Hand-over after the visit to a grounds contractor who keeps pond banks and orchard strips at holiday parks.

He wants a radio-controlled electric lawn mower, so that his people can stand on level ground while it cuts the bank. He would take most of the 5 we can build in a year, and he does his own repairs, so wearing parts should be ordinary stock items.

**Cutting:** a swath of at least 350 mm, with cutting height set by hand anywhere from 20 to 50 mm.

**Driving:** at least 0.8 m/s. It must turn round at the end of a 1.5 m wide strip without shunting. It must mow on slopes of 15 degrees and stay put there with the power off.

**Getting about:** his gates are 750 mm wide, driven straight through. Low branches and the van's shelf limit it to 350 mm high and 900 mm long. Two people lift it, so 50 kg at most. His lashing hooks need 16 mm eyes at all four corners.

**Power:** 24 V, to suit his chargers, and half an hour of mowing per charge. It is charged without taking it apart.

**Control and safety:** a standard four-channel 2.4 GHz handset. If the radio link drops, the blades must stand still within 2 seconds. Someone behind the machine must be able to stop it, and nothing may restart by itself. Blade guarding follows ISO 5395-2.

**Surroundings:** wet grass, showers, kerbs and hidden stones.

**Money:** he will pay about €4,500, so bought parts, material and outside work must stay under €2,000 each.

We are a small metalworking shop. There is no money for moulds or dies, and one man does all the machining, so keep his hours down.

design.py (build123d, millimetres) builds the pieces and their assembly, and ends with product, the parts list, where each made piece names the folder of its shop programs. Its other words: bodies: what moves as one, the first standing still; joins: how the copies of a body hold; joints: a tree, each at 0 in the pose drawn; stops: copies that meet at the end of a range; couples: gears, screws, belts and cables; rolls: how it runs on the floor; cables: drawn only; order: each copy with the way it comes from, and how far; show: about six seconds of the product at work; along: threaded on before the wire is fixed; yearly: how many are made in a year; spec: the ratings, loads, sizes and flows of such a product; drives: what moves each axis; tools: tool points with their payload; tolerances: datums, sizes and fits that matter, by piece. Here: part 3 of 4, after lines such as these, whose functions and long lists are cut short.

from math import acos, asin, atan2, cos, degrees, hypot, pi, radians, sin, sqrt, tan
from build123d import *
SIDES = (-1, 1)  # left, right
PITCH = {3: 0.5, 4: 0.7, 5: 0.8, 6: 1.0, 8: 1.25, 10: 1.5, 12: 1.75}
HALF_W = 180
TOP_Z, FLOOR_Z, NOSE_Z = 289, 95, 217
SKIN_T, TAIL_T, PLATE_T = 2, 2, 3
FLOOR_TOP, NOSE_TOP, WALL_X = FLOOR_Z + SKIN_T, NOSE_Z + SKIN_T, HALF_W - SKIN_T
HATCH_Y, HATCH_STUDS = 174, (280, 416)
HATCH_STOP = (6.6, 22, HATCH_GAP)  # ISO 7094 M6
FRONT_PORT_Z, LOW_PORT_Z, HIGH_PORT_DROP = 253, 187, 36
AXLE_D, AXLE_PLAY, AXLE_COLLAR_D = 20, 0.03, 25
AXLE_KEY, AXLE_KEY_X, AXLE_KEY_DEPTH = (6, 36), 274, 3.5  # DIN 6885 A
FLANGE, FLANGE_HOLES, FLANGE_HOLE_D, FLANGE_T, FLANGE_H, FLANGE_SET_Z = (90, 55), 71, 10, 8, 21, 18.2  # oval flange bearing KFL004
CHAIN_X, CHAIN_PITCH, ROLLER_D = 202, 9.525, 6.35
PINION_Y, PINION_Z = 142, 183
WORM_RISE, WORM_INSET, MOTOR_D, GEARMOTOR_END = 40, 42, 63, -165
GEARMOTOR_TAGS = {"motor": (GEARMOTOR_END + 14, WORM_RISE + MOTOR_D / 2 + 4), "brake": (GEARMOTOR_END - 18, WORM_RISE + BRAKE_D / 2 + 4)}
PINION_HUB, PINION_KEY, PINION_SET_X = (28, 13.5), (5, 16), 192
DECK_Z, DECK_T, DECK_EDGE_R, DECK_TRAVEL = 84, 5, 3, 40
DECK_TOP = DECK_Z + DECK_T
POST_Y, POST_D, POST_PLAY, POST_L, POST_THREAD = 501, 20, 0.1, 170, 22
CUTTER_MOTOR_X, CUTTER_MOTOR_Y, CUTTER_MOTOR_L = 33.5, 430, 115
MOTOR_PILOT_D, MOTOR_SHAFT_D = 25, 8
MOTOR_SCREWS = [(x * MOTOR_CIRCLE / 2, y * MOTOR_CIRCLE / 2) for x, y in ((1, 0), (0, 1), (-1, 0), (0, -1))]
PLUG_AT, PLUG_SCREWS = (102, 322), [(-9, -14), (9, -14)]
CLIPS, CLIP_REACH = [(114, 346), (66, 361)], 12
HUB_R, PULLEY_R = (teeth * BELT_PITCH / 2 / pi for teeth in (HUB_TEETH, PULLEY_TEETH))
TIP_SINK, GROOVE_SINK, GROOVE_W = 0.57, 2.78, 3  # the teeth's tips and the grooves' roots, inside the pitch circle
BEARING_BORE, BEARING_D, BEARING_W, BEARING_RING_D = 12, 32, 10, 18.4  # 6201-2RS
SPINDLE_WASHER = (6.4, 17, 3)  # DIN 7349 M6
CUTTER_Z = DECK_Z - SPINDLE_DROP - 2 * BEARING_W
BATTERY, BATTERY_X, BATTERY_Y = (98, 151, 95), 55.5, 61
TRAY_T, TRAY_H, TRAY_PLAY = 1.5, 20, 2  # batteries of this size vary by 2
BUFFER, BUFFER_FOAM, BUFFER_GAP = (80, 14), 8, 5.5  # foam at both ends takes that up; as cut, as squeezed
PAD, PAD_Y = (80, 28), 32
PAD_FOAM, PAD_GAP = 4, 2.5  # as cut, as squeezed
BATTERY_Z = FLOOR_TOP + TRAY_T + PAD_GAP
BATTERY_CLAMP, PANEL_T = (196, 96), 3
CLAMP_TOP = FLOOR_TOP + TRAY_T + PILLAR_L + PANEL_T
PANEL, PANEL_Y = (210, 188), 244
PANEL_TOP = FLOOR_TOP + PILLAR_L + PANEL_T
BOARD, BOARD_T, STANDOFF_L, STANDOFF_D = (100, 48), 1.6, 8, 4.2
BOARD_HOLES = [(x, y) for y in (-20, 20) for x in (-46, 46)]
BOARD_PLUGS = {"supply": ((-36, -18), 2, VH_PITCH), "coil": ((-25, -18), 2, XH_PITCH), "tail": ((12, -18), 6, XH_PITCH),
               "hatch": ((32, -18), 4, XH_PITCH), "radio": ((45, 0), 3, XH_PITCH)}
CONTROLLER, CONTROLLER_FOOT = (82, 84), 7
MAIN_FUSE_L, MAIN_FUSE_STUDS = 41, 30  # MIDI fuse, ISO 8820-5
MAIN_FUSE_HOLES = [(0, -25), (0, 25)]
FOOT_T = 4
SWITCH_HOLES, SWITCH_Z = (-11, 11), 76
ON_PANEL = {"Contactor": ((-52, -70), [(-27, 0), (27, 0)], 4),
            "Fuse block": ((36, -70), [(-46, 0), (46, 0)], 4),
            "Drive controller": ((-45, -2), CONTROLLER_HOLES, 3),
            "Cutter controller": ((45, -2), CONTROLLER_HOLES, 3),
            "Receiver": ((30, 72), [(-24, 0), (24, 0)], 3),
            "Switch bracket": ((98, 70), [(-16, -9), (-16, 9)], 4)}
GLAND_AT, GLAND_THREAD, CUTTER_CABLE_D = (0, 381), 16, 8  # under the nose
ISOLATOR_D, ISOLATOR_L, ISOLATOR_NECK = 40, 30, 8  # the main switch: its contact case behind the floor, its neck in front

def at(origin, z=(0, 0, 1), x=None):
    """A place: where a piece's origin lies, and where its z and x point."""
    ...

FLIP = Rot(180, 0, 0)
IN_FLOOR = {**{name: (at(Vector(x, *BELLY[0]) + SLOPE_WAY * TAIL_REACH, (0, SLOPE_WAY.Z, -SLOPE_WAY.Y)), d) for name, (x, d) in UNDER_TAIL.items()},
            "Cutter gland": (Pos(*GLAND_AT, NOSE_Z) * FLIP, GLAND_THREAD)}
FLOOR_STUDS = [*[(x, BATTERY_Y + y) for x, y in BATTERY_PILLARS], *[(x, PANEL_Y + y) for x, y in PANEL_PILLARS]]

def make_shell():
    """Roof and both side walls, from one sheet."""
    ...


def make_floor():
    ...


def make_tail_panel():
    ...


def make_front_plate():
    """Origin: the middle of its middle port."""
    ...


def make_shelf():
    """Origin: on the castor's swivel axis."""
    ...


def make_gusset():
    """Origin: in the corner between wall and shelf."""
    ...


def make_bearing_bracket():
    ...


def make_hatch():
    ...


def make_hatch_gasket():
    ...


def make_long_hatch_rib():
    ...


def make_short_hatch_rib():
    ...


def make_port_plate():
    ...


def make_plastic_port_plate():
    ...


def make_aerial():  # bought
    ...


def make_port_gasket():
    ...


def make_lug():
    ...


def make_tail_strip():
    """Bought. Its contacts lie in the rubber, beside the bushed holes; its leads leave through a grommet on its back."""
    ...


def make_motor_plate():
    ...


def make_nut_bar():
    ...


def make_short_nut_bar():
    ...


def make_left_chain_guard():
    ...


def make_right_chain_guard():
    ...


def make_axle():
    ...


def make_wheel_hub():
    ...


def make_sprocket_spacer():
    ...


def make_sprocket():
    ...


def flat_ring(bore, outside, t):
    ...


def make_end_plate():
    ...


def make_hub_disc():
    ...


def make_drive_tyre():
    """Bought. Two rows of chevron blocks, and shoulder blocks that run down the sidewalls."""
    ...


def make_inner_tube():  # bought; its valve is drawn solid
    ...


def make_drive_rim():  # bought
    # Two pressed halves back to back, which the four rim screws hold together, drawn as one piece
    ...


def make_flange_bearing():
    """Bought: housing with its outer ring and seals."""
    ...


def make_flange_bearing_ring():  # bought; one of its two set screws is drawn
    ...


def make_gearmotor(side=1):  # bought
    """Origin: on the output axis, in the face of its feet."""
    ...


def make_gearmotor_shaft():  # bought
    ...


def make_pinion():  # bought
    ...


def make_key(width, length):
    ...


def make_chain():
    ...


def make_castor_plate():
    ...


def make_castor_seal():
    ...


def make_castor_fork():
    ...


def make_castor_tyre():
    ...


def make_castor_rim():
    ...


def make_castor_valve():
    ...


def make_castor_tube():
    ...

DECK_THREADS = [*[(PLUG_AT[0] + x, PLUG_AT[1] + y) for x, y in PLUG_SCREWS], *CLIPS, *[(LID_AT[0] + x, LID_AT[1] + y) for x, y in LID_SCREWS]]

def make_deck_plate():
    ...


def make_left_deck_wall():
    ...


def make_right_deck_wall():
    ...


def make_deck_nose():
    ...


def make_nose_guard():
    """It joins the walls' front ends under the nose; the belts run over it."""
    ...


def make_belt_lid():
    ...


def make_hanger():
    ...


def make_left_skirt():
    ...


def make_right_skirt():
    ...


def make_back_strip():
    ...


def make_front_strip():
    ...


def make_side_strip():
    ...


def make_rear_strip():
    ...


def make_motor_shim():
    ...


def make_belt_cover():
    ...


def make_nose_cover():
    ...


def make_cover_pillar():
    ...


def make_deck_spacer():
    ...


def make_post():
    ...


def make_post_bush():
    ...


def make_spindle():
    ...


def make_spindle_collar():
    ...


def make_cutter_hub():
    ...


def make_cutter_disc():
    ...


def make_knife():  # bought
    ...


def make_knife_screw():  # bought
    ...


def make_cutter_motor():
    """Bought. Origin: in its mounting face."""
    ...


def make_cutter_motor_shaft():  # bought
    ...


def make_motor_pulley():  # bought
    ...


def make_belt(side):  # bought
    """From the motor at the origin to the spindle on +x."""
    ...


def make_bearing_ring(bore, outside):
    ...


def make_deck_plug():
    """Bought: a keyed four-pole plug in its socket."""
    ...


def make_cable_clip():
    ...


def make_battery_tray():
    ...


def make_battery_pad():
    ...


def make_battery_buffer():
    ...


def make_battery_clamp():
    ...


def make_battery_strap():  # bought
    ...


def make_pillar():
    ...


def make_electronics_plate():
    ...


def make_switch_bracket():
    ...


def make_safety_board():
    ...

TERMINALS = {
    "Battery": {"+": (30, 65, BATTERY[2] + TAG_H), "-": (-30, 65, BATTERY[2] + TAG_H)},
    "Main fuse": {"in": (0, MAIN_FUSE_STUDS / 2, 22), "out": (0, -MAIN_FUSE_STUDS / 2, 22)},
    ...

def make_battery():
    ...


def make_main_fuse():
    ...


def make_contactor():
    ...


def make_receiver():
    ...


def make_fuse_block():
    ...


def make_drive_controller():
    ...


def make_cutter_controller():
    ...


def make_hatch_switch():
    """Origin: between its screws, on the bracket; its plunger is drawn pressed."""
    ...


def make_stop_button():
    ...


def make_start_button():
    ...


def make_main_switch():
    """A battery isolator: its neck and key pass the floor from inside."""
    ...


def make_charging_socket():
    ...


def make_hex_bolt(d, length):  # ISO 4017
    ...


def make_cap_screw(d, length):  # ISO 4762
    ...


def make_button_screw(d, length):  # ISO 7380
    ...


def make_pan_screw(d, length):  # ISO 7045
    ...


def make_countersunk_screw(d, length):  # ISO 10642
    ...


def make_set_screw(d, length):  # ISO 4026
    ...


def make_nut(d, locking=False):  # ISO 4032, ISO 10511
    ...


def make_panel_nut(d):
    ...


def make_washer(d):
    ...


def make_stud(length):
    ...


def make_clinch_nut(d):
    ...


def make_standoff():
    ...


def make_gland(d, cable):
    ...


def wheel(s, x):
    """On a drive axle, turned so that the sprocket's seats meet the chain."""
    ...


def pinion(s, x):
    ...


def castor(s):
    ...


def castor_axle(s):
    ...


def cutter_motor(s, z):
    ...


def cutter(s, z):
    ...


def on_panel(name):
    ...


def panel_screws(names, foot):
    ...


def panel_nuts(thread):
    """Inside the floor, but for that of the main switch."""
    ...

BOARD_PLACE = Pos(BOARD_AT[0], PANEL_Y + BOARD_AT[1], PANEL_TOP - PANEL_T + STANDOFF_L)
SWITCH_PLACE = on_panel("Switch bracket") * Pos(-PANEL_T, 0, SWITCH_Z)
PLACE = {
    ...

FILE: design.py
    "Plug screw": [Pos(*p, DECK_TOP + 2) for p in DECK_THREADS],

    "Battery tray": [Pos(0, BATTERY_Y, FLOOR_TOP)],
    "Pillar": [Pos(x, y, FLOOR_TOP + TRAY_T * (x == 0)) for x, y in FLOOR_STUDS],
    "Pillar screw": [Pos(x, y, PANEL_TOP + TRAY_T * (x == 0)) for x, y in FLOOR_STUDS],
    "Battery pad": [Pos(s * BATTERY_X, BATTERY_Y + end * PAD_Y, z + (PAD_GAP - PAD_FOAM) / 2) for z in (BATTERY_Z - PAD_GAP, BATTERY_Z + BATTERY[2]) for s in SIDES for end in SIDES],
    "Battery buffer": [at((s * BATTERY_X, BATTERY_Y + end * (BATTERY[1] + BUFFER_GAP + BUFFER_FOAM) / 2, FLOOR_TOP + TRAY_H - BUFFER[1] / 2), (0, -end, 0)) for s in SIDES for end in SIDES],
    **{name: [Pos(s * BATTERY_X, BATTERY_Y, BATTERY_Z) for s in SIDES] for name in ("Battery", "Battery strap")},
    "Battery clamp": [Pos(0, BATTERY_Y, CLAMP_TOP - PANEL_T)],
    "Main fuse": [Pos(0, BATTERY_Y, CLAMP_TOP)],
    "Main fuse nut": [Pos(x, BATTERY_Y + y, CLAMP_TOP - PANEL_T) * FLIP for x, y in MAIN_FUSE_HOLES],
    "Main fuse screw": [Pos(x, BATTERY_Y + y, CLAMP_TOP + FOOT_T) for x, y in MAIN_FUSE_HOLES],
    "Electronics plate": [Pos(0, PANEL_Y, PANEL_TOP - PANEL_T)],
    **{name: [on_panel(name)] for name in ON_PANEL},
    "Unit screw": [*panel_screws(["Contactor", "Fuse block"], FOOT_T), *panel_screws(["Switch bracket"], PANEL_T)],
    "Unit nut": [p * FLIP for p in panel_screws(["Contactor", "Fuse block", "Switch bracket"], -PANEL_T)],
    "Controller screw": panel_screws(["Drive controller", "Cutter controller"], CONTROLLER_FOOT),
    "Receiver screw": panel_screws(["Receiver"], FOOT_T),
    "Hatch switch": [SWITCH_PLACE],
    "Switch screw": [SWITCH_PLACE * at((-10, y, 0), (-1, 0, 0)) for y in SWITCH_HOLES],
    "Standoff": [BOARD_PLACE * Pos(*p, -STANDOFF_L) for p in BOARD_HOLES],
    "Safety board": [BOARD_PLACE],
    "Board screw": [BOARD_PLACE * Pos(*p, BOARD_T) for p in BOARD_HOLES],
    **{name: [place] for name, (place, _) in IN_FLOOR.items()},
    **{f"Panel nut M{d}": panel_nuts(d) for d in (16, 22)},
}


def placed(name, piece):
    return [place * piece for place in PLACE[name]]


if __name__ == "__main__":
    washer_6, washer_8, nut_8, lock_nut_6, lock_nut_8 = make_washer(6), make_washer(8), make_nut(8), make_nut(6, True), make_nut(8, True)
    pan_3x8, pan_4x8, pan_4x10 = make_pan_screw(3, 8), make_pan_screw(4, 8), make_pan_screw(4, 10)
    set_5x5, clinch_4, gear_shaft = make_set_screw(5, 5), make_clinch_nut(4), make_gearmotor_shaft()
    assembly = Compound(children=[
        *placed("Shell", make_shell()),  # Shell
        *placed("Floor", make_floor()),  # Floor
        *placed("Tail panel", make_tail_panel()),  # Tail panel
        *placed("Front plate", make_front_plate()),  # Front plate
        *placed("Shelf", make_shelf()),  # Shelf
        *placed("Gusset", make_gusset()),  # Gusset
        *placed("Bearing bracket", make_bearing_bracket()),  # Bearing bracket
        *placed("Hatch stud", make_stud(22)),  # Hatch stud
        *placed("Floor stud", make_stud(12)),  # Floor stud
        *placed("Hatch gasket", make_hatch_gasket()),  # Hatch gasket
        *placed("Hatch", make_hatch()),  # Hatch
        *placed("Long hatch rib", make_long_hatch_rib()),  # Long hatch rib
        *placed("Short hatch rib", make_short_hatch_rib()),  # Short hatch rib
        *placed("Hatch stop", flat_ring(*HATCH_STOP)),  # Hatch stop
        *placed("Hatch washer", washer_6),  # Hatch washer
        *placed("Hatch nut", make_nut(6)),  # Hatch nut
        *placed("Port gasket", make_port_gasket()),  # Port gasket
        *placed("Port plate", make_port_plate()),  # Port plate
        *placed("Plastic port plate", make_plastic_port_plate()),  # Plastic port plate
        *placed("Aerial", make_aerial()),  # Aerial
        *placed("Port screw", make_button_screw(3, 6)),  # Port screw
        *placed("Lug", make_lug()),  # Lug
        *placed("Lug washer", washer_6),  # Lug washer
        *placed("Lug screw", make_cap_screw(6, 20)),  # Lug screw
        *placed("Lug nut", lock_nut_6),  # Lug nut
        *placed("Tail strip", make_tail_strip()),  # Tail strip
        *placed("Tail strip screw", make_button_screw(3, 12)),  # Tail strip screw
        *placed("Flange bearing", make_flange_bearing()),  # Flange bearing
        *placed("Flange bearing ring", make_flange_bearing_ring()),  # Flange bearing ring
        *placed("Bearing set screw", set_5x5),  # Bearing set screw
        *placed("Bearing washer", washer_8),  # Bearing washer
        *placed("Bearing bolt", make_hex_bolt(8, 25)),  # Bearing bolt
        *placed("Bearing nut", lock_nut_8),  # Bearing nut
        *placed("Axle", make_axle()),  # Axle
        *placed("Axle key", make_key(*AXLE_KEY)),  # Axle key
        *placed("Wheel hub", make_wheel_hub()),  # Wheel hub
        *placed("Drive rim", make_drive_rim()),  # Drive rim
        *placed("Inner tube", make_inner_tube()),  # Inner tube
        *placed("Drive tyre", make_drive_tyre()),  # Drive tyre
        *placed("Rim screw", make_cap_screw(6, 25)),  # Rim screw
        *placed("Sprocket spacer", make_sprocket_spacer()),  # Sprocket spacer
        *placed("Sprocket", make_sprocket()),  # Sprocket
        *placed("Sprocket screw", make_countersunk_screw(6, 16)),  # Sprocket screw
        *placed("End plate", make_end_plate()),  # End plate
        *placed("Hub disc", make_hub_disc()),  # Hub disc
        *placed("Hub washer", washer_8),  # Hub washer
        *placed("Hub bolt", make_hex_bolt(8, 20)),  # Hub bolt
        *placed("Chain", make_chain()),  # Chain
        *placed("Motor plate", make_motor_plate()),  # Motor plate
        *placed("Clinch nut", make_clinch_nut(6)),  # Clinch nut
        *placed("Left chain guard", make_left_chain_guard()),  # Left chain guard
        *placed("Right chain guard", make_right_chain_guard()),  # Right chain guard
        *placed("Guard screw", make_cap_screw(6, 8)),  # Guard screw
        *placed("Motor plate screw", make_cap_screw(6, 16)),  # Motor plate screw
        *placed("Nut bar", make_nut_bar()),  # Nut bar
        *placed("Short nut bar", make_short_nut_bar()),  # Short nut bar
        *placed("Left gearmotor", make_gearmotor(-1)),  # Left gearmotor
        *placed("Right gearmotor", make_gearmotor(1)),  # Right gearmotor
        *placed("Left gearmotor shaft", gear_shaft),  # Left gearmotor shaft
        *placed("Right gearmotor shaft", gear_shaft),  # Right gearmotor shaft
        *placed("Gearmotor screw", make_cap_screw(6, 70)),  # Gearmotor screw
        *placed("Pinion", make_pinion()),  # Pinion
        *placed("Pinion key", make_key(*PINION_KEY)),  # Pinion key
        *placed("Pinion set screw", set_5x5),  # Pinion set screw
        *placed("Castor plate", make_castor_plate()),  # Castor plate
        *placed("Castor seal", make_castor_seal()),  # Castor seal
        *placed("Castor fork", make_castor_fork()),  # Castor fork
        *placed("Castor tube", make_castor_tube()),  # Castor tube
        *placed("Castor rim", make_castor_rim()),  # Castor rim
        *placed("Castor tyre", make_castor_tyre()),  # Castor tyre

        *placed("Castor valve", make_castor_valve()),  # Castor valve
        *placed("Castor axle bolt", make_hex_bolt(12, 80)),  # Castor axle bolt
        *placed("Castor axle nut", make_nut(12, True)),  # Castor axle nut
        *placed("Castor washer", make_washer(10)),  # Castor washer
        *placed("Castor bolt", make_hex_bolt(10, 20)),  # Castor bolt
        *placed("Castor nut", make_nut(10, True)),  # Castor nut
        *placed("Deck plate", make_deck_plate()),  # Deck plate
        *placed("Left deck wall", make_left_deck_wall()),  # Left deck wall
        *placed("Right deck wall", make_right_deck_wall()),  # Right deck wall
        *placed("Deck nose", make_deck_nose()),  # Deck nose
        *placed("Nose guard", make_nose_guard()),  # Nose guard
        *placed("Hanger", make_hanger()),  # Hanger
        *placed("Left skirt", make_left_skirt()),  # Left skirt
        *placed("Right skirt", make_right_skirt()),  # Right skirt
        *placed("Front strip", make_front_strip()),  # Front strip
        *placed("Side strip", make_side_strip()),  # Side strip
        *placed("Rear strip", make_rear_strip()),  # Rear strip
        *placed("Back strip", make_back_strip()),  # Back strip
        *placed("Skirt screw", make_button_screw(4, 10)),  # Skirt screw
        *placed("Deck spacer", make_deck_spacer()),  # Deck spacer
        *placed("Clamp bolt", make_hex_bolt(8, 40)),  # Clamp bolt
        *placed("Clamp bolt washer", washer_8),  # Clamp bolt washer
        *placed("Clamp washer", washer_8),  # Clamp washer
        *placed("Clamp nut", lock_nut_8),  # Clamp nut
        *placed("Post", make_post()),  # Post
        *placed("Post bolt", make_hex_bolt(8, 50)),  # Post bolt
        *placed("Lower post nut", nut_8),  # Lower post nut
        *placed("Post washer", washer_8),  # Post washer
        *placed("Upper post nut", nut_8),  # Upper post nut
        *placed("Post bush", make_post_bush()),  # Post bush
        *placed("Bush screw", pan_4x8),  # Bush screw
        *placed("Post set screw", set_5x5),  # Post set screw
        *placed("Motor shim", make_motor_shim()),  # Motor shim
        *placed("Cutter motor", make_cutter_motor()),  # Cutter motor
        *placed("Cutter motor shaft", make_cutter_motor_shaft()),  # Cutter motor shaft
        *placed("Cutter motor screw", make_button_screw(5, 16)),  # Cutter motor screw
        *placed("Motor pulley", make_motor_pulley()),  # Motor pulley
        *placed("Pulley set screw", make_set_screw(4, 10)),  # Pulley set screw
        *placed("Left belt", make_belt(-1)),  # Left belt
        *placed("Right belt", make_belt(1)),  # Right belt
        *placed("Spindle", make_spindle()),  # Spindle
        *placed("Spindle collar", make_spindle_collar()),  # Spindle collar
        *placed("Spindle bearing inner ring", make_bearing_ring(BEARING_BORE, BEARING_RING_D)),  # Spindle bearing inner ring
        *placed("Spindle bearing outer ring", make_bearing_ring(BEARING_RING_D + 0.1, BEARING_D)),  # Spindle bearing outer ring
        *placed("Spindle washer", flat_ring(*SPINDLE_WASHER)),  # Spindle washer
        *placed("Spindle screw", make_button_screw(6, 12)),  # Spindle screw
        *placed("Cutter hub", make_cutter_hub()),  # Cutter hub
        *placed("Cutter disc", make_cutter_disc()),  # Cutter disc
        *placed("Disc screw", make_button_screw(4, 8)),  # Disc screw
        *placed("Knife", make_knife()),  # Knife
        *placed("Knife screw", make_knife_screw()),  # Knife screw
        *placed("Knife nut", make_nut(4, True)),  # Knife nut
        *placed("Cover pillar", make_cover_pillar()),  # Cover pillar
        *placed("Deck screw", make_countersunk_screw(6, 12)),  # Deck screw
        *placed("Belt cover", make_belt_cover()),  # Belt cover
        *placed("Nose cover", make_nose_cover()),  # Nose cover
        *placed("Cover screw", make_button_screw(6, 8)),  # Cover screw
        *placed("Belt lid", make_belt_lid()),  # Belt lid
        *placed("Deck plug", make_deck_plug()),  # Deck plug
        *placed("Cable clip", make_cable_clip()),  # Cable clip
        *placed("Plug screw", pan_4x8),  # Plug screw
        *placed("Battery tray", make_battery_tray()),  # Battery tray
        *placed("Pillar", make_pillar()),  # Pillar
        *placed("Pillar screw", make_cap_screw(6, 12)),  # Pillar screw
        *placed("Battery pad", make_battery_pad()),  # Battery pad
        *placed("Battery buffer", make_battery_buffer()),  # Battery buffer
        *placed("Battery", make_battery()),  # Battery
        *placed("Battery strap", make_battery_strap()),  # Battery strap
        *placed("Battery clamp", make_battery_clamp()),  # Battery clamp
        *placed("Main fuse", make_main_fuse()),  # Main fuse
        *placed("Main fuse nut", clinch_4),  # Main fuse nut
        *placed("Main fuse screw", pan_4x10),  # Main fuse screw
        *placed("Electronics plate", make_electronics_plate()),  # Electronics plate
        *placed("Contactor", make_contactor()),  # Contactor
        *placed("Fuse block", make_fuse_block()),  # Fuse block
        *placed("Drive controller", make_drive_controller()),  # Drive controller
        *placed("Cutter controller", make_cutter_controller()),  # Cutter controller
        *placed("Receiver", make_receiver()),  # Receiver
        *placed("Switch bracket", make_switch_bracket()),  # Switch bracket
        *placed("Unit nut", clinch_4),  # Unit nut
        *placed("Unit screw", pan_4x10),  # Unit screw
        *placed("Receiver screw", pan_3x8),  # Receiver screw
        *placed("Controller screw", make_pan_screw(3, 10)),  # Controller screw
        *placed("Hatch switch", make_hatch_switch()),  # Hatch switch
        *placed("Switch screw", make_pan_screw(3, 14)),  # Switch screw
        *placed("Standoff", make_standoff()),  # Standoff
        *placed("Safety board", make_safety_board()),  # Safety board
        *placed("Board screw", pan_3x8),  # Board screw
        *placed("Stop button", make_stop_button()),  # Stop button
        *placed("Start button", make_start_button()),  # Start button
        *placed("Main switch", make_main_switch()),  # Main switch
        *placed("Charging socket", make_charging_socket()),  # Charging socket
        *placed("Cutter gland", make_gland(GLAND_THREAD, CUTTER_CABLE_D)),  # Cutter gland
        *placed("Panel nut M16", make_panel_nut(16)),  # Panel nut M16
        *placed("Panel nut M22", make_panel_nut(22)),  # Panel nut M22
    ])


# ---------------------------------------------------------------- the product

STEEL, SHEET_ALU, BAR_ALU, ANGLE_ALU = "mild steel S235", "aluminium 5052-H32", "aluminium 6061-T6", "aluminium 6063-T6"
BLUE, DECK_GREY, ALU, ZINC, TYRE = "#27407f paint", "#3c3e42 paint", "aluminium", "zinc steel", "#2a2a2c rubber"
FLANGE_UNIT = "sealed oval flange bearing KFL004, bore 20"
SPINDLE_BEARING = "sealed ball bearing 6201-2RS C3, 12 x 32 x 10"
DRIVE_WHEEL = "pneumatic wheel 4.00-4 with split rim and tube"
CASTOR = "swivel castor housing for wheel 180 x 50, plate 135 x 110"
CASTOR_WHEEL = "pneumatic castor wheel 180 x 50 (7 x 2) with roller bearing"
CUTTER_MOTOR = "brushed DC motor 63 mm, 24 V 150 W 4000 rpm"
GEARMOTOR = "DC worm gear motor 24 V 150 W, 15:1, 200 rpm, with spring-applied brake 0.5 N m"
SIDE_NAME = {-1: "left", 1: "right"}
OUT_OF_HATCH, BELOW = (0, 0, 220), (0, 0, -1)


def made(material, finish):
    return {"material": material, "finish": finish}


def bought(name, finish, material, grams, *threads):
    return {"bought": name, "finish": finish, "material": material, "grams": grams, **({"threads": list(threads)} if threads else {})}


def thread(d, start, end, male=False, pitch=None):
    return {"male": male, "d": d, "pitch": pitch or PITCH[d], "from": list(start), "to": list(end)}


def barrel(d):
    return thread(d, (0, 0, 0), (0, 0, -10), male=True, pitch=1.5)


# The grams of each motor's rotor and gears are counted with its case
PIECES = {
    "Shell": made(STEEL, BLUE),
    "Floor": made(STEEL, BLUE),
    "Tail panel": made(STEEL, BLUE),
    "Front plate": made(STEEL, BLUE),
    "Shelf": made(STEEL, BLUE),
    "Gusset": made(STEEL, BLUE),
    "Bearing bracket": made(STEEL, BLUE),
    "Hatch stud": {"bought": "STUD M6x22", "finish": "stainless steel"},
    "Floor stud": {"bought": "STUD M6x12", "finish": "stainless steel"},
    "Hatch gasket": made("foam", "black foam"),
    "Hatch": made(SHEET_ALU, ALU),
    "Long hatch rib": made(ANGLE_ALU, ALU),
    "Short hatch rib": made(ANGLE_ALU, ALU),
    "Hatch stop": bought("washer ISO 7094 M6, 6.6 x 22 x 2", ZINC, "mild steel S235", 5.4),
    "Hatch washer": {"bought": "ISO7089 M6", "finish": ZINC},
    "Hatch nut": {"bought": "ISO4032 M6", "finish": ZINC},
    "Port gasket": made("rubber EPDM", "black rubber"),
    "Port plate": made(SHEET_ALU, ALU),
    "Plastic port plate": made("ASA", "#c6c9cc plastic"),
    "Aerial": bought("self-adhesive 2.4 GHz aerial 42 x 12 with coaxial lead", "black plastic", "PET", 2),
    "Port screw": {"bought": "ISO7380 M3x6", "finish": ZINC},
    "Lug": made(SHEET_ALU, ALU),
    "Lug washer": {"bought": "ISO7089 M6", "finish": ZINC},
    "Lug screw": {"bought": "ISO4762 M6x20", "finish": ZINC},
    "Lug nut": {"bought": "ISO7040 M6", "finish": ZINC},
    "Tail strip": bought("emergency stop safety edge 300 x 20 x 8 with bushed holes, normally closed, IP65, 24 V 1 A", "black rubber", "rubber EPDM", 65),
    "Tail strip screw": {"bought": "ISO7380 M3x12", "finish": ZINC},
    "Flange bearing": bought(FLANGE_UNIT, ZINC, "zinc", 110),
    "Flange bearing ring": bought(FLANGE_UNIT, "steel", "bearing steel 100Cr6", 40, thread(5, (0, 14, FLANGE_SET_Z), (0, AXLE_D / 2, FLANGE_SET_Z))),
    "Bearing set screw": {"bought": "ISO4026 M5x5", "finish": ZINC},
    "Bearing washer": {"bought": "ISO7089 M8", "finish": ZINC},
    "Bearing bolt": {"bought": "ISO4017 M8x25", "finish": ZINC},
    "Bearing nut": {"bought": "ISO7040 M8", "finish": ZINC},
    "Axle": made("stainless steel 303", "stainless steel"),
    "Axle key": bought("parallel key DIN 6885 A 6x6x36", "steel", "stainless steel 304", 10),
    "Wheel hub": made(BAR_ALU, ALU),
    "Drive rim": bought(DRIVE_WHEEL, ZINC, "steel DC01", 440),
    "Inner tube": bought(DRIVE_WHEEL, "black rubber", "rubber", 130),
    "Drive tyre": bought(DRIVE_WHEEL, TYRE, "rubber", 850),
    "Rim screw": {"bought": "ISO4762 M6x25", "finish": ZINC},
    "Sprocket spacer": made(BAR_ALU, ALU),
    "Sprocket": made("structural steel S355", "black paint"),
    "Sprocket screw": {"bought": "ISO10642 M6x16", "finish": ZINC},
    "End plate": made("structural steel S355", ZINC),
    "Hub disc": made(SHEET_ALU, ALU),
    "Hub washer": {"bought": "ISO7089 M8", "finish": ZINC},
    "Hub bolt": {"bought": "ISO4017 M8x20", "finish": ZINC},
    "Chain": bought("roller chain 06B-1, 58 links with connecting link", "blackened steel", "steel C45", 225),
    "Motor plate": made(SHEET_ALU, ALU),
    "Clinch nut": {"bought": "CLINCH M6", "finish": ZINC},
    "Left chain guard": made(SHEET_ALU, ALU),
    "Right chain guard": made(SHEET_ALU, ALU),
    "Guard screw": {"bought": "ISO4762 M6x8", "finish": ZINC},
    "Motor plate screw": {"bought": "ISO4762 M6x16", "finish": ZINC},
    "Nut bar": made(BAR_ALU, ALU),
    "Short nut bar": made(BAR_ALU, ALU),
    "Left gearmotor": bought(f"{GEARMOTOR}, left hand", "dark grey paint", "aluminium A380", 2155),
    "Right gearmotor": bought(f"{GEARMOTOR}, right hand", "dark grey paint", "aluminium A380", 2155),
    "Left gearmotor shaft": bought(f"{GEARMOTOR}, left hand", "steel", "steel C45", 95),
    "Right gearmotor shaft": bought(f"{GEARMOTOR}, right hand", "steel", "steel C45", 95),
    "Gearmotor screw": {"bought": "ISO4762 M6x70", "finish": ZINC},
    "Pinion": bought("sprocket 06B-1, 13 teeth, bore 14 with keyway", "blackened steel", "steel C45", 85, thread(5, (PINION_HUB[0] / 2, 0, PINION_SET_X - CHAIN_X), (9.3, 0, PINION_SET_X - CHAIN_X))),
    "Pinion key": bought("parallel key DIN 6885 A 5x5x16", "steel", "stainless steel 304", 3),
    "Pinion set screw": {"bought": "ISO4026 M5x5", "finish": ZINC},
    "Castor plate": bought(CASTOR, ZINC, "steel DC01", 480),
    "Castor seal": bought(CASTOR, "#b5402a plastic", "PA6", 15),
    "Castor fork": bought(CASTOR, ZINC, "steel DC01", 520),
    "Castor tube": bought("castor axle tube 20 x 12 x 58", ZINC, "mild steel S235", 85),
    "Castor rim": bought(CASTOR_WHEEL, "black plastic", "PP", 170),
    "Castor tyre": bought(CASTOR_WHEEL, TYRE, "rubber", 330),
    "Castor valve": bought(CASTOR_WHEEL, "brass", "brass C360", 5),
    "Castor axle bolt": {"bought": "ISO4017 M12x80", "finish": ZINC},
    "Castor axle nut": {"bought": "ISO7040 M12", "finish": ZINC},
    "Castor washer": {"bought": "ISO7089 M10", "finish": ZINC},
    "Castor bolt": {"bought": "ISO4017 M10x20", "finish": ZINC},
    "Castor nut": {"bought": "ISO7040 M10", "finish": ZINC},
    "Deck plate": made(SHEET_ALU, DECK_GREY),
    "Left deck wall": made(SHEET_ALU, DECK_GREY),
    "Right deck wall": made(SHEET_ALU, DECK_GREY),
    "Deck nose": made(SHEET_ALU, DECK_GREY),
    "Nose guard": made(SHEET_ALU, DECK_GREY),
    "Hanger": made(SHEET_ALU, DECK_GREY),
    "Left skirt": made("rubber EPDM", "black rubber"),
    "Right skirt": made("rubber EPDM", "black rubber"),
    "Front strip": made(SHEET_ALU, ALU),
    "Side strip": made(SHEET_ALU, ALU),
    "Rear strip": made(SHEET_ALU, ALU),
    "Back strip": made(SHEET_ALU, ALU),
    "Skirt screw": {"bought": "ISO7380 M4x10", "finish": ZINC},
    "Deck spacer": made(BAR_ALU, "black paint"),
    "Clamp bolt": {"bought": "ISO4017 M8x40", "finish": ZINC},
    "Clamp bolt washer": {"bought": "ISO7089 M8", "finish": ZINC},
    "Clamp washer": {"bought": "ISO7089 M8", "finish": ZINC},
    "Clamp nut": {"bought": "ISO7040 M8", "finish": ZINC},
    "Post": {**made(BAR_ALU, ALU), "threads": [thread(8, (0, 0, 0), (0, 0, POST_THREAD))]},
    "Post bolt": {"bought": "ISO4017 M8x50", "finish": ZINC},
    "Lower post nut": {"bought": "ISO4032 M8", "finish": ZINC},
    "Post washer": {"bought": "ISO7089 M8", "finish": ZINC},
    "Upper post nut": {"bought": "ISO4032 M8", "finish": ZINC},
    "Post bush": made(BAR_ALU, "black paint"),
    "Bush screw": {"bought": "ISO7045 M4x8", "finish": ZINC},
    "Post set screw": bought("set screw M5x5 with nylon tip and locking patch", "stainless steel", "stainless steel 304", 0.6, thread(5, (0, 0, 0), (0, 0, -5), male=True)),
    "Motor shim": made(SHEET_ALU, ALU),
    "Cutter motor": bought(CUTTER_MOTOR, ZINC, "steel DC01", 1160, *[thread(5, (*p, 0), (*p, 11)) for p in MOTOR_SCREWS]),
    "Cutter motor shaft": bought(CUTTER_MOTOR, "steel", "steel C45", 40),
    "Cutter motor screw": {"bought": "ISO7380 M5x16", "finish": ZINC},
    "Motor pulley": bought("toothed pulley HTD 22-5M-09, bore 8, two flanges", ALU, "aluminium 6061-T6", 26, thread(4, (PULLEY_R - GROOVE_SINK, 0, 0), (MOTOR_SHAFT_D / 2, 0, 0))),
    "Pulley set screw": {"bought": "ISO4026 M4x10", "finish": ZINC},
    "Left belt": bought("toothed belt HTD 630-5M-09", "black rubber", "rubber", 22),
    "Right belt": bought("toothed belt HTD 510-5M-09", "black rubber", "rubber", 18),
    "Spindle": made("stainless steel 303", "stainless steel"),
    "Spindle collar": made(BAR_ALU, ALU),
    "Spindle bearing inner ring": bought(SPINDLE_BEARING, "steel", "bearing steel 100Cr6", 10),
    "Spindle bearing outer ring": bought(SPINDLE_BEARING, "steel", "bearing steel 100Cr6", 27),
    "Spindle washer": bought("thick washer DIN 7349 M6, 6.4 x 17 x 3", ZINC, "steel C45", 4.6),
    "Spindle screw": {"bought": "ISO7380 M6x12", "finish": ZINC},
    "Cutter hub": made(BAR_ALU, ALU),
    "Cutter disc": made(STEEL, ZINC),
    "Disc screw": {"bought": "ISO7380 M4x8", "finish": ZINC},
    "Knife": bought("hardened swinging mower knife 43 x 18 x 1.2", ZINC, "spring steel", 6),
    "Knife screw": bought("hardened shoulder screw 6 x 1.6, M4", ZINC, "alloy steel 42CrMo4", 3, thread(4, (0, 0, 0), (0, 0, -7.5), male=True)),
    "Knife nut": {"bought": "ISO10511 M4", "finish": ZINC},
    "Cover pillar": made(BAR_ALU, ALU),
    "Deck screw": {"bought": "ISO10642 M6x12", "finish": ZINC},
    "Belt cover": made(SHEET_ALU, DECK_GREY),
    "Nose cover": made(SHEET_ALU, DECK_GREY),
    "Cover screw": {"bought": "ISO7380 M6x8", "finish": ZINC},
    "Belt lid": made(SHEET_ALU, DECK_GREY),
    "Deck plug": bought("keyed four-pole plug and socket 30 A IP65", "#7a2c1e plastic", "PA6", 25),
    "Cable clip": bought("cable clip 12", "black plastic", "PA6", 2),
    "Plug screw": {"bought": "ISO7045 M4x8", "finish": ZINC},
    "Battery tray": made(SHEET_ALU, ALU),
    "Pillar": made(BAR_ALU, ALU),
    "Pillar screw": {"bought": "ISO4762 M6x12", "finish": ZINC},
    "Battery pad": made("foam", "black foam"),
    "Battery buffer": made("foam", "black foam"),
    "Battery": bought("sealed lead battery 12 V 12 Ah with M5 screw terminals", "black plastic", "ABS", 3500),
    "Battery strap": bought("endless polyester lifting strap 25 x 1.2", "black fabric", "fabric", 12),
    "Battery clamp": made(SHEET_ALU, ALU),
    "Main fuse": bought("fuse holder with 70 A MIDI fuse, 32 V", "black plastic", "PA6", 35),
    "Main fuse nut": {"bought": "CLINCH M4", "finish": ZINC},
    "Main fuse screw": {"bought": "ISO7045 M4x10", "finish": ZINC},
    "Electronics plate": made(SHEET_ALU, ALU),
    "Contactor": bought("contactor 80 A, coil 24 V 3 W", "black plastic", "PA6", 120),
    "Fuse block": bought("four-way fuse block 100 A with minus bus, 40, 30, 5 and 1 A blade fuses, 32 V", "black plastic", "PA6", 90),
    "Drive controller": bought("dual motor controller 24 V 2 x 18 A with timed current limit, radio mixer and two brake outputs", "#20242a plastic", "aluminium 6063-T6", 170),
    "Cutter controller": bought("dual motor controller 24 V 2 x 15 A with timed current limit, soft start, power-off brake and two 15 A fuses", "#20242a plastic", "aluminium 6063-T6", 170),
    "Receiver": bought("2.4 GHz four-channel receiver with failsafe and two aerial sockets, 5 V", "black plastic", "ABS", 15),
    "Switch bracket": made(SHEET_ALU, ALU),
    "Unit nut": {"bought": "CLINCH M4", "finish": ZINC},
    "Unit screw": {"bought": "ISO7045 M4x10", "finish": ZINC},
    "Receiver screw": {"bought": "ISO7045 M3x8", "finish": ZINC},
    "Controller screw": {"bought": "ISO7045 M3x10", "finish": ZINC},
    "Hatch switch": bought("plunger door switch 24 V 3 A, 4 mm overtravel", "black plastic", "PA6", 8),
    "Switch screw": {"bought": "ISO7045 M3x14", "finish": ZINC},
    "Standoff": {"bought": "STANDOFF M3x8", "finish": ZINC},
    "Safety board": made("FR4", "green"),
    "Board screw": {"bought": "ISO7045 M3x8", "finish": ZINC},
    "Stop button": bought("latching emergency stop button 22 mm IP65, 24 V 6 A", "red plastic", "PA6", 40, barrel(22)),
    "Start button": bought("momentary push button 22 mm IP65, 24 V 3 A", "black plastic", "PA6", 20, barrel(22)),
    "Main switch": bought("rotary main switch 22 mm IP65, 48 V 100 A, with M6 studs", "black plastic", "PA6", 70, thread(22, (0, 0, -SKIN_T), (0, 0, ISOLATOR_NECK), male=True, pitch=1.5)),
    "Charging socket": bought("two-pole charging socket M16 with cap, 5 A", "black plastic", "PA6", 15, barrel(16)),
    "Cutter gland": {"bought": "GLAND M16", "finish": "black plastic"},
    "Panel nut M16": bought("panel nut M16x1.5", "black plastic", "PA6", 3, thread(16, (0, 0, 0), (0, 0, 5), pitch=1.5)),
    "Panel nut M22": bought("panel nut M22x1.5", "black plastic", "PA6", 4, thread(22, (0, 0, 0), (0, 0, 5), pitch=1.5)),
}
for name, piece in PIECES.items():
    if "bought" not in piece:
        piece["folder"] = name.lower().replace(" ", "_")


def every(*names):
    return [f"{name}-{k + 1}" for name in names for k in range(len(PLACE[name]))]


def half(s, *names):
    """The copies on side s."""
    return [copy for name in names for k, copy in enumerate(every(name)) if (2 * k < len(PLACE[name])) == (s < 0)]


def one(s, name):
    return half(s, name)[0]


def handed(s, name):
    return f"{SIDE_NAME[s].capitalize()} {name}-1"


def place_of(copy):
    name, _, number = copy.rpartition("-")
    return PLACE[name][int(number) - 1]


def rounded(v):
    return [round(c, 4) for c in v]


def put(copies, way=(0, 0, 1), travel=40):
    return {"put": copies, "from": list(way), "travel": travel}


def put_by(copies, *path):
    return {"put": copies, "path": [list(move) for move in path]}


def fit(copies, travel=30):
    """Steps for pieces that go on along their own z: screws, nuts, washers, plates."""
    ways = {}
    for copy in copies:
        ways.setdefault(tuple(rounded(place_of(copy).z_axis.direction)), []).append(copy)
    return [put(group, direction, travel) for direction, group in ways.items()]


def fit_inside(copies, travel, *moves):
    """A step for pieces that come down through the hatch opening, by moves, and go on along their own z."""
    return put_by(copies, rounded(place_of(copies[0]).z_axis.direction * travel), *moves, OUT_OF_HATCH)


def group(name, *steps):
    return {"group": name, "steps": list(steps)}


def hinge(name, on, place, **more):
    return {"name": name, "type": "hinge", "on": on, "moves": name, "at": rounded(place.position), "axis": [abs(c) for c in rounded(place.z_axis.direction)], **more}


# The hatch comes off with its four nuts and then lets go of the hatch switch, but is counted with the frame
# Both chains are counted with the frame and both belts with the deck, though they run
BODIES = {"frame": every("Shell"), "deck": every(
    "Deck plate", "Left deck wall", "Right deck wall", "Deck nose", "Nose guard", "Nose cover", "Belt lid",
    "Hanger", "Left skirt", "Right skirt", "Front strip", "Side strip", "Rear strip", "Back strip", "Skirt screw", "Post", "Post bolt", "Lower post nut",
    "Post washer", "Upper post nut", "Motor shim", "Cutter motor", "Cutter motor screw", "Left belt", "Right belt", "Spindle", "Spindle collar", "Spindle bearing inner ring", "Spindle washer",
    "Spindle screw", "Cover pillar", "Deck screw", "Belt cover", "Cover screw", "Deck plug", "Cable clip", "Plug screw")}
JOINTS = [{"name": "deck height", "type": "slide", "on": "frame", "moves": "deck", "at": [0, POST_Y, NOSE_Z], "axis": [0, 0, 1], "range": [-DECK_TRAVEL, 0],
           "holds_by": ["Clamp washer-2", "Hanger-2"]}]  # the left clamp and the post's set screw hold it too, and are slackened with it
# To set the height, the deck's walls are stood on two blocks before the clamps are slackened
COUPLES, DRIVES = [], []
for s, side in SIDE_NAME.items():
    BODIES |= {
        f"{side} wheel": half(s, "Axle", "Axle key", "Flange bearing ring", "Bearing set screw", "Wheel hub", "Drive rim", "Inner tube", "Drive tyre", "Rim screw", "Sprocket spacer",
                              "Sprocket", "Sprocket screw", "End plate", "Hub disc", "Hub washer", "Hub bolt"),
        f"{side} pinion": [handed(s, "gearmotor shaft"), *half(s, "Pinion", "Pinion key", "Pinion set screw")],
        f"{side} swivel": half(s, "Castor fork", "Castor tube", "Castor axle bolt", "Castor axle nut"),
        f"{side} castor wheel": half(s, "Castor rim", "Castor tyre", "Castor valve"),
        f"{side} cutter motor": half(s, "Cutter motor shaft", "Motor pulley", "Pulley set screw"),
        f"{side} cutter": half(s, "Cutter hub", "Spindle bearing outer ring", "Cutter disc", "Disc screw", "Knife screw", "Knife nut"),
        **{f"{side} knife {k + 1}": [knife] for k, knife in enumerate(half(s, "Knife"))}}
    JOINTS += [hinge(f"{side} wheel", "frame", wheel(s, HALF_W)), hinge(f"{side} pinion", "frame", pinion(s, HALF_W)),
               hinge(f"{side} swivel", "frame", castor(s)), hinge(f"{side} castor wheel", f"{side} swivel", castor_axle(s)),
               hinge(f"{side} cutter motor", "deck", cutter_motor(s, DECK_TOP)), hinge(f"{side} cutter", "deck", cutter(s, CUTTER_Z + BEARING_W)),
               *[hinge(f"{side} knife {k + 1}", f"{side} cutter", place_of(knife)) for k, knife in enumerate(half(s, "Knife"))]]
    COUPLES += [{"follows": f"{side} pinion", "drive": f"{side} wheel", "between": [one(s, "Pinion"), one(s, "Sprocket")], "belt": one(s, "Chain")},
                {"follows": f"{side} cutter motor", "drive": f"{side} cutter", "between": [one(s, "Motor pulley"), one(s, "Cutter hub")], "belt": handed(s, "belt")}]
    # Wheels: 0.48 N m x 15 x 0.68 (worm) x 3 x 0.95 (chain), at 200 / 3 rpm, which is 1.0 m/s. Cutters: 0.36 N m x 28 / 22 x 0.95 (belt) at 3140 rpm.
    # The peaks are those at 18 A and at 15 A. Each brake holds 0.5 N m x 45 = 22 N m at its wheel; a slope of 20 degrees asks 11.
    DRIVES += [{"joint": f"{side} wheel", "by": [handed(s, "gearmotor"), handed(s, "gearmotor shaft")], "rated": 14, "peak": 30, "speed": 400, "brake": True},
               {"joint": f"{side} cutter", "by": half(s, "Cutter motor", "Cutter motor shaft"), "rated": 0.43, "peak": 0.8, "speed": 18850}]

DECK_WALLS = ("Left deck wall", "Right deck wall", "Deck nose")
JOINS = [
    # Screws in tapped holes, and all set screws but the post's, carry threadlocker, which also seals those that pass a wall
    # Motor plates, gearmotor pilots, outer flange bearings and the post bush are bedded in non-setting sealant, which isn't drawn
    # MIG fillets on the body, TIG on the deck
    # Before coating, the corner seams of shell, floor and tail panel are ground round and their openings deburred by hand, which isn't drawn
    ["Floor-1", "Shell-1", "weld"], ["Tail panel-1", "Shell-1", "weld"], ["Tail panel-1", "Floor-1", "weld"], ["Front plate-1", "Shell-1", "weld"], ["Front plate-1", "Floor-1", "weld"],
    *[[one(s, a), b, "weld"] for s in SIDES for a, b in (("Bearing bracket", "Floor-1"), ("Shelf", "Shell-1"), ("Shelf", "Front plate-1"), ("Gusset", "Shell-1"), ("Gusset", one(s, "Shelf")))],
    *[[copy, "Deck plate-1", "weld"] for copy in every(*DECK_WALLS, "Hanger")], ["Left deck wall-1", "Right deck wall-1", "weld"],
    *[[copy, "Nose guard-1", "weld"] for copy in every(*DECK_WALLS)],
    *[[copy, sheet, "weld"] for name, sheet in (("Hatch stud", "Shell-1"), ("Floor stud", "Floor-1")) for copy in every(name)],  # a TIG bead round each pressed head keeps the rain out
    *[[copy, sheet, "press"] for name, sheet in (("Hatch stud", "Shell-1"), ("Floor stud", "Floor-1"), ("Standoff", "Electronics plate-1"), ("Unit nut", "Electronics plate-1"),
                                                ("Main fuse nut", "Battery clamp-1"), ("Spindle", "Deck plate-1")) for copy in every(name)],
    *[[copy, one(s, host), "press"] for s in SIDES for name, host in (("Clinch nut", "Motor plate"), ("Spindle bearing outer ring", "Cutter hub")) for copy in half(s, name)],
    *[[pad, "Battery tray-1" if k < 4 else "Battery clamp-1", "glue"] for k, pad in enumerate(every("Battery pad"))], ["Hatch gasket-1", "Shell-1", "glue"],  # self-adhesive foam
    *[[buffer, "Battery tray-1", "glue"] for buffer in every("Battery buffer")],
    *[[rib, "Hatch-1", "glue"] for rib in every("Long hatch rib", "Short hatch rib")],  # epoxy
    *[[aerial, plate, "glue"] for aerial, plate in zip(every("Aerial"), every("Plastic port plate"))],
    *[[strap, battery, "tie"] for strap, battery in zip(every("Battery strap"), every("Battery"))],
]


def drive_steps(s):
    side, out, inward = SIDE_NAME[s], (s, 0, 0), (-s, 0, 0)
    (inner, outer), (inner_ring, outer_ring) = half(s, "Flange bearing"), half(s, "Flange bearing ring")
    washers, bolts, nuts, set_screws = (half(s, name) for name in ("Bearing washer", "Bearing bolt", "Bearing nut", "Bearing set screw"))
    over_bracket = (0, 0, 70), (-s * 80, 60, 0)
    return [
        put_by([inner, inner_ring], (s * 2, 0, 0), *over_bracket, OUT_OF_HATCH), fit_inside(bolts[:2], 30, (0, 60, 0)),
        fit_inside(washers[:2], 16, *over_bracket), fit_inside(nuts[:2], 16, *over_bracket),
        put([outer, outer_ring], out), *fit(washers[2:]), *fit(bolts[2:]), fit_inside(nuts[2:], 16, *over_bracket),
        put(half(s, "Axle"), out, 100), fit_inside(set_screws[:1], 10, *over_bracket), *fit(set_screws[1:], 10), *fit(half(s, "Axle key"), 10),
        group(f"{side} motor plate", put(half(s, "Motor plate")), *fit(half(s, "Clinch nut"), 10), put([handed(s, "chain guard")], out), *fit(half(s, "Guard screw"))),
        put([f"@{side} motor plate"], out), fit_inside(half(s, "Nut bar", "Short nut bar"), 100),
        group(f"{side} gearmotor", put([handed(s, "gearmotor"), handed(s, "gearmotor shaft")]), *fit(half(s, "Pinion key"), 10), put(half(s, "Pinion"), out), *fit(half(s, "Pinion set screw"), 10)),
        put_by([f"@{side} gearmotor"], (-s * 105, 0, 0), (0, 55, 0), OUT_OF_HATCH), fit_inside(half(s, "Gearmotor screw"), 85),
        group(f"{side} wheel", put(half(s, "Wheel hub")), put(half(s, "Drive rim", "Inner tube", "Drive tyre"), out, 90), put(half(s, "Sprocket spacer"), inward, 60), *fit(half(s, "Rim screw"), 60),
              put(half(s, "Sprocket"), inward), *fit(half(s, "Sprocket screw"))),
        put([f"@{side} wheel"], out, 110), *fit(half(s, "End plate")), *fit(half(s, "Hub disc")), *fit(half(s, "Hub washer")), *fit(half(s, "Hub bolt")),
        {"put": half(s, "Chain"), "in_place": "threaded"},
        *fit(half(s, "Motor plate screw"))]  # finger-tight since the plate went on, they are tightened here, with the chain taut


def castor_steps(s):
    name = f"{SIDE_NAME[s]} castor"
    return [group(name, put(half(s, "Castor plate", "Castor seal", "Castor fork")),
                  group(f"{name} wheel", put(half(s, "Castor rim", "Castor tyre", "Castor valve")), put(half(s, "Castor tube"), (s, 0, 0), 60)),
                  put([f"@{name} wheel"], BELOW, 130), *fit(half(s, "Castor axle bolt"), 85), *fit(half(s, "Castor axle nut"))),
            put([f"@{name}"], BELOW), *fit(half(s, "Castor washer")), *fit(half(s, "Castor bolt")), *fit(half(s, "Castor nut"), 14)]


def hub_steps(s):
    name, set_screw = f"{SIDE_NAME[s]} cutter hub", one(s, "Pulley set screw")
    return [group(name, put(half(s, "Cutter hub")), *[put(list(rings), BELOW) for rings in zip(half(s, "Spindle bearing outer ring"), half(s, "Spindle bearing inner ring"))]),
            put(half(s, "Motor pulley"), BELOW), put_by([set_screw], rounded(place_of(set_screw).z_axis.direction * 18), (0, 0, -40)),
            put(half(s, "Spindle collar"), BELOW), put([f"@{name}"], BELOW), *fit(half(s, "Spindle washer")), *fit(half(s, "Spindle screw")),
            {"put": [handed(s, "belt")], "in_place": "wound"},  # the endless belt goes on with the hub, while the motor is slid toward it
            *fit(half(s, "Cutter motor screw"), 45)]  # finger-tight since the motor went on, they are tightened here, with the belt taut


def disc_steps(s):
    name = f"{SIDE_NAME[s]} cutter disc"
    return [group(name, put(half(s, "Cutter disc")), put(half(s, "Knife"), BELOW), *fit(half(s, "Knife screw")), *fit(half(s, "Knife nut"))),
            put([f"@{name}"], BELOW), *fit(half(s, "Disc screw"))]


def radio_port_steps(plate, aerial):
    name, out = f"port with {aerial}", place_of(plate).z_axis.direction
    return [group(name, put([plate]), put([aerial], rounded(-out))), put([f"@{name}"], rounded(out))]


ORDER = [
    put(["Shell-1"]), put(every("Hatch stud"), BELOW, 220),  # all studs go in before the body is welded and coated
    group("floor", put(["Floor-1"]), put(every("Floor stud"), BELOW), put(every("Bearing bracket"))), put(["@floor"], BELOW, 200), put(["Tail panel-1"], (0, -1, 0)), put(["Front plate-1"], (0, 1, 0)),
    *[step for s in SIDES for step in (put(half(s, "Shelf"), (s, 0, 0), 150), put(half(s, "Gusset"), travel=70))],
    put_by(["Post bush-1"], (0, 0, 24), (0, -200, 0), OUT_OF_HATCH), *fit(every("Bush screw")),
    fit_inside(["Main switch-1"], -26, (-40, 0, 0), (0, 200, 0)), *fit(every("Panel nut M22")[-1:]),
    *fit(every(*[name for name in IN_FLOOR if name != "Main switch"]), 40),
    *[fit_inside([nut], 32, (0, HATCH_Y - place_of(nut).position.Y, 0)) for nut in every("Panel nut M16", "Panel nut M22")[:-1]],
    *[put(half(s, "Lug"), (s, 0, 0)) for s in SIDES], *fit(every("Lug washer")), *fit(every("Lug screw")), *[fit_inside(half(s, "Lug nut"), 14, (-s * 80, 100, 0)) for s in SIDES],
    group("battery tray", put(["Battery tray-1"]), *fit(every("Battery buffer"))), put_by(["@battery tray"], (0, 0, 40), (0, 20, 0), OUT_OF_HATCH),
    *drive_steps(-1), *drive_steps(1), *castor_steps(-1), *castor_steps(1),
    group("deck", put(["Deck plate-1"]), *[put([copy], BELOW) for copy in every(*DECK_WALLS, "Nose guard")], put(every("Hanger")),
          put(every("Spindle")), put(every("Cover pillar"), BELOW), *fit(every("Deck screw")),
          put(["Motor shim-1"]), *[put(half(s, "Cutter motor", "Cutter motor shaft")) for s in SIDES],
          *hub_steps(-1), *hub_steps(1), put(every("Belt cover", "Nose cover"), BELOW), *fit(every("Cover screw")), *disc_steps(-1), *disc_steps(1),
          *[put([handed(s, "skirt")], (s, 0, 0)) for s in SIDES], *fit(every("Front strip", "Side strip", "Rear strip", "Back strip")), *fit(every("Skirt screw")),
          put(every("Deck plug", "Cable clip", "Belt lid")), *fit(every("Plug screw")),
          group("post bolt", put(["Post bolt-1"]), put(["Lower post nut-1"], travel=45)), put(["@post bolt"], BELOW, 50),
          put(["Post washer-1"]), put(["Upper post nut-1"]), put(["Post-1"])),
    put(["@deck"], BELOW, 200), put(every("Deck spacer"), (0, 1, 0), 50), *[fit_inside(half(s, name), 110) for s in SIDES for name in ("Clamp bolt washer", "Clamp bolt")],
    *fit(every("Clamp washer"), 15), *fit(every("Clamp nut"), 15), *fit(every("Post set screw"), 15),
    put(every("Pillar"), travel=220),
    group("electrics", put(["Electronics plate-1"]), put(every("Standoff", "Unit nut"), BELOW), put(every(*ON_PANEL)), *fit(every("Unit screw", "Controller screw", "Receiver screw")),
          put(["Hatch switch-1"], (-1, 0, 0)), *fit(every("Switch screw")), put(["Safety board-1"]), *fit(every("Board screw"))),
    put(["@electrics"], travel=120),
    put(every("Battery pad")[:4], travel=220),
    *[step for s, side in SIDE_NAME.items()
      for step in (group(f"{side} battery", put(half(s, "Battery")), put(half(s, "Battery strap"), (0, -1, 0), 100)), put([f"@{side} battery"], travel=220))],
    group("battery clamp", put(["Battery clamp-1"]), put(every("Main fuse nut"), BELOW), put(every("Battery pad")[4:], BELOW)), put(["@battery clamp"], travel=120),
    *fit(every("Pillar screw"), 100), put(["Main fuse-1"], travel=100), *fit(every("Main fuse screw"), 100),
    *fit(every("Tail strip")), *fit(every("Tail strip screw")), *fit(every("Port gasket")), *fit(every("Port plate")),
    *[step for plate, aerial in zip(every("Plastic port plate"), every("Aerial")) for step in radio_port_steps(plate, aerial)], *fit(every("Port screw")),
    *fit(every("Hatch gasket", "Hatch stop")), group("hatch", put(["Hatch-1"]), put(every("Long hatch rib", "Short hatch rib"), BELOW)), put(["@hatch"]),
    *fit(every("Hatch washer")), *fit(every("Hatch nut")),
]

BATTERY_WIRE, FEED_WIRE, MOTOR_WIRE, THIN_WIRE = 6, 4.2, 3.4, 1.8  # 10, 6, 2.5 and 0.5 mm2
LOOP_WIRE = 1.4  # 0.25 mm2, for the JST XH contacts of stop loop and coil
RADIO_LEAD, AERIAL_LEAD, MOTOR_LEAD = 2, 1.8, 5  # three cores, coaxial, 2 x 1.5 mm2
RISER_Y, LANE_Y = -66, -30  # wires rise from the tail here, and from here on run beside the batteries, which lift out between them
RED, BLACK, ORANGE, WHITE, GREEN = "red plastic", "black plastic", "orange plastic", "white plastic", "green plastic"


def cable(d, finish, *corners, on_deck=None):
    """A cable through corners that are bent round; from the corner on_deck on it moves with the deck."""
    points = [Vector(p) for p in corners]
    ways = [(b - a).normalized() for a, b in zip(points, points[1:])]
    slopes = [0, *[tan(radians(u.get_angle(v)) / 2) for u, v in zip(ways, ways[1:])], 0]
    room = [(b - a).length / max(p + q, 0.01) for a, b, p, q in zip(points, points[1:], slopes, slopes[1:])]
    way_points = [(0, points[0], ways[0])]
    for k in range(1, len(ways)):
        r = min(4.5 * d, 0.95 * room[k - 1], 0.95 * room[k])
        crown = points[k] + (ways[k] - ways[k - 1]).normalized() * r * (hypot(1, slopes[k]) - 1)
        way_points += [(k, points[k] - ways[k - 1] * r * slopes[k], ways[k - 1]), (k, crown, (ways[k - 1] + ways[k]).normalized()), (k, points[k] + ways[k] * r * slopes[k], ways[k])]
    way_points.append((len(ways), points[-1], ways[-1]))
    return {"d": d, "finish": finish, "through": [["deck" if on_deck is not None and k >= on_deck else "frame", rounded(p), rounded(way)] for k, p, way in way_points]}


def wire(d, finish, start, end, height, *via):
    """From one terminal to another, running at a height over the electronics plate."""
    z = PANEL_TOP + height
    return cable(d, finish, start, *[(x, y, z) for x, y in ((start.X, start.Y), *via, (end.X, end.Y))], end)


def tail_wire(d, finish, name, pole, end, height, lane, *via, copy=0):
    """From a unit in the tail: up, then forward along a lane over the gearmotor."""
    start, inward, z = terminal(name, pole, copy), -PLACE[name][copy].z_axis.direction, PANEL_TOP + height
    foot = start + inward * ((RISER_Y - start.Y) / inward.Y)
    return cable(d, finish, start, foot, *[(x, y, z) for x, y in ((foot.X, foot.Y), (lane, LANE_Y), *via, (end.X, end.Y))], end)


def terminal(name, pole, copy=0):
    return (PLACE[name][copy] * Pos(TERMINALS[name][pole])).position


def board_pin(plug, pin):
    (x, y), ways, pitch = BOARD_PLUGS[plug]
    return (BOARD_PLACE * Pos(x + (pin - (ways + 1) / 2) * pitch, y, BOARD_T)).position


def motor_tag(s, side, of="motor"):
    y, z = GEARMOTOR_TAGS[of]
    return Vector(s * (HALF_W - WORM_INSET + 6 * side), PINION_Y + y, PINION_Z + z)


def brake_wire(s, pole, side):
    start, lane = terminal("Drive controller", f"{SIDE_NAME[s][0].upper()} brake {pole}"), s * (156 + 4 * side)
    return wire(THIN_WIRE, WHITE, start, motor_tag(s, side, "brake"), 70 - 2 * s * side, (lane, start.Y - 10), (lane, LANE_Y + 8))


def motor_lead(s):
    x, y, z = CLIPS[0][0] - CLIP_REACH + s * MOTOR_LEAD / 2, CLIPS[1][1] + CLIP_REACH + 3 * s, DECK_TOP + 7.5
    return cable(MOTOR_LEAD, BLACK, (x, PLUG_AT[1] + 9, z), (x, y, z), (s * CUTTER_MOTOR_X, y, z), (s * CUTTER_MOTOR_X, CUTTER_MOTOR_Y - MOTOR_D / 2 - 2, z), on_deck=0)


CUTTER_PLUG, NOSE_SOCKET, NOSE_AERIAL = terminal("Cutter controller", "motors"), terminal("Receiver", "nose aerial"), terminal("Aerial", "feed")
POLES = (("a", -1), ("b", 1))

# Rails and loads
# 24 V, 70 A fuse: two 12 V 12 Ah batteries in series > main fuse > main switch (100 A) > contactor (80 A) > fuse block, in 10 mm2. All four peaks together are 66 A.
# 24 V, 5 A fuse: charging socket, fed from ahead of the main switch.
# 24 V, 40 A fuse, 6 mm2: drive controller (2 x 18 A for 10 s, then 8 A) > each gearmotor (8 A rated) by two 2.5 mm2 wires, and its brake (0.3 A) by two of 0.5 mm2.
#   It slows by shorting the motor and lifts the brakes only while it drives: they close at rest, and whenever its supply is cut.
# 24 V, 30 A fuse, 6 mm2: cutter controller (2 x 15 A for 10 s, then 8 A; 15 A fuses) > 4 x 1.5 mm2 cable > gland > deck plug > each cutter motor (8 A rated).
#   It brakes them in 1 s, also when its supply is cut.
# 24 V, 1 A fuse: safety board, from behind the main switch. Stop button > tail strip > hatch switch > start button, bridged by the contact of the board's relay, which holds itself
#   > contactor coil (0.125 A) > the board's transistor, which opens within 0.5 s when the radio pulses stop or the board's tilt switch opens at 30 degrees.
#   Any of these cuts all four motors and closes the brakes. Releasing a stop or closing the hatch starts nothing: the relay has dropped until the start button is pressed,
#   and after every stop the transistor waits for channel 4 to be switched off and on.
# 5 V, 1 A: the board's converter > receiver, with an aerial in tail and nose. Channels 1 and 2 > drive controller, 3 > cutter controller, 4 > safety board.
# The board's plugs: supply VH 2-way, coil XH 2-way, receiver XH 3-way, hatch switch XH 4-way (its outer pins), and one XH 6-way for start button, tail strip and stop button.
# The ring terminals, Faston receptacles and keyed JST plugs at the wires' ends, and the ties that bundle them, aren't drawn
CABLES = [
    wire(BATTERY_WIRE, RED, terminal("Battery", "+", 1), terminal("Main fuse", "in"), 45),
    wire(BATTERY_WIRE, RED, terminal("Battery", "-", 1), terminal("Battery", "+", 0), 22),
    wire(BATTERY_WIRE, BLACK, terminal("Battery", "-", 0), terminal("Fuse block", "-"), 45, (30, 140)),
    tail_wire(BATTERY_WIRE, RED, "Main switch", "a", terminal("Main fuse", "out"), 62, 112, (112, BATTERY_Y - MAIN_FUSE_STUDS / 2)),
    tail_wire(BATTERY_WIRE, RED, "Main switch", "b", terminal("Contactor", "in"), 66, 122, (122, 142), (-30, 142)),
    wire(BATTERY_WIRE, RED, terminal("Contactor", "out"), terminal("Fuse block", "+"), 66),
    wire(FEED_WIRE, RED, terminal("Contactor", "in"), terminal("Fuse block", "board in"), 60, (-20, 142)),
    wire(FEED_WIRE, RED, terminal("Main fuse", "out"), terminal("Fuse block", "charge in"), 54, (35, 80)),
    wire(FEED_WIRE, RED, terminal("Fuse block", "drive+"), terminal("Drive controller", "+"), 51),
    wire(FEED_WIRE, BLACK, terminal("Fuse block", "drive-"), terminal("Drive controller", "-"), 44),
    wire(FEED_WIRE, RED, terminal("Fuse block", "cut+"), terminal("Cutter controller", "+"), 51),
    wire(FEED_WIRE, BLACK, terminal("Fuse block", "cut-"), terminal("Cutter controller", "-"), 44),
    wire(MOTOR_WIRE, ORANGE, terminal("Drive controller", "La"), motor_tag(-1, -1), 72, (-132, 208)),
    wire(MOTOR_WIRE, GREEN, terminal("Drive controller", "Lb"), motor_tag(-1, 1), 72, (-144, 240)),
    wire(MOTOR_WIRE, ORANGE, terminal("Drive controller", "Ra"), motor_tag(1, -1), 72, (-30, 146), (132, 146)),
    wire(MOTOR_WIRE, GREEN, terminal("Drive controller", "Rb"), motor_tag(1, 1), 72, (-20, 154), (144, 154)),
    *[brake_wire(s, pole, side) for s in SIDES for pole, side in POLES],
    cable(CUTTER_CABLE_D, "black rubber", CUTTER_PLUG, (CUTTER_PLUG.X, CUTTER_PLUG.Y, PANEL_TOP + 62), (*GLAND_AT, PANEL_TOP + 62), (*GLAND_AT, DECK_TOP + 24),
          (0, PLUG_AT[1] - 18, DECK_TOP + 8), (PLUG_AT[0] - 45, PLUG_AT[1], DECK_TOP + 8), (PLUG_AT[0] - 15, PLUG_AT[1], DECK_TOP + 8), on_deck=5),
    motor_lead(-1), motor_lead(1),
    tail_wire(THIN_WIRE, RED, "Charging socket", "a", terminal("Fuse block", "charge+"), 56, 110, (110, 172)),
    tail_wire(THIN_WIRE, BLACK, "Charging socket", "b", terminal("Fuse block", "charge-"), 56, 114, (114, 178)),
    wire(THIN_WIRE, RED, terminal("Fuse block", "board+"), board_pin("supply", 1), 58, (-90, 256)),
    wire(THIN_WIRE, BLACK, terminal("Fuse block", "board-"), board_pin("supply", 2), 54, (-87, 260)),
    wire(LOOP_WIRE, WHITE, terminal("Contactor", "a"), board_pin("coil", 1), 60, (-82, 203)),
    wire(LOOP_WIRE, WHITE, terminal("Contactor", "b"), board_pin("coil", 2), 61, (-77, 240)),
    *[wire(LOOP_WIRE, WHITE, terminal("Hatch switch", pole), board_pin("hatch", pin), 45 - side) for (pole, side), pin in zip(POLES, (1, 4))],
    *[tail_wire(LOOP_WIRE, WHITE, unit, pole, board_pin("tail", pin), 65 + 1.2 * side, lane, (lane, 272))
      for unit, pins, lane in (("Start button", (1, 2), -122), ("Tail strip", (3, 4), -116), ("Stop button", (5, 6), -110)) for (pole, side), pin in zip(POLES, pins)],
    wire(RADIO_LEAD, ORANGE, terminal("Receiver", "ch1"), terminal("Drive controller", "speed"), 37),
    wire(RADIO_LEAD, ORANGE, terminal("Receiver", "ch2"), terminal("Drive controller", "steer"), 31),
    wire(RADIO_LEAD, ORANGE, terminal("Receiver", "ch3"), terminal("Cutter controller", "radio"), 31),
    wire(RADIO_LEAD, ORANGE, terminal("Receiver", "ch4"), board_pin("radio", 2), 41),
    tail_wire(AERIAL_LEAD, BLACK, "Aerial", "feed", terminal("Receiver", "tail aerial"), 56, -112, (-112, 330), copy=1),
    cable(AERIAL_LEAD, BLACK, NOSE_SOCKET, (NOSE_SOCKET.X, NOSE_SOCKET.Y, FRONT_PORT_Z), (NOSE_AERIAL.X, POST_Y - 40, FRONT_PORT_Z), NOSE_AERIAL),
]
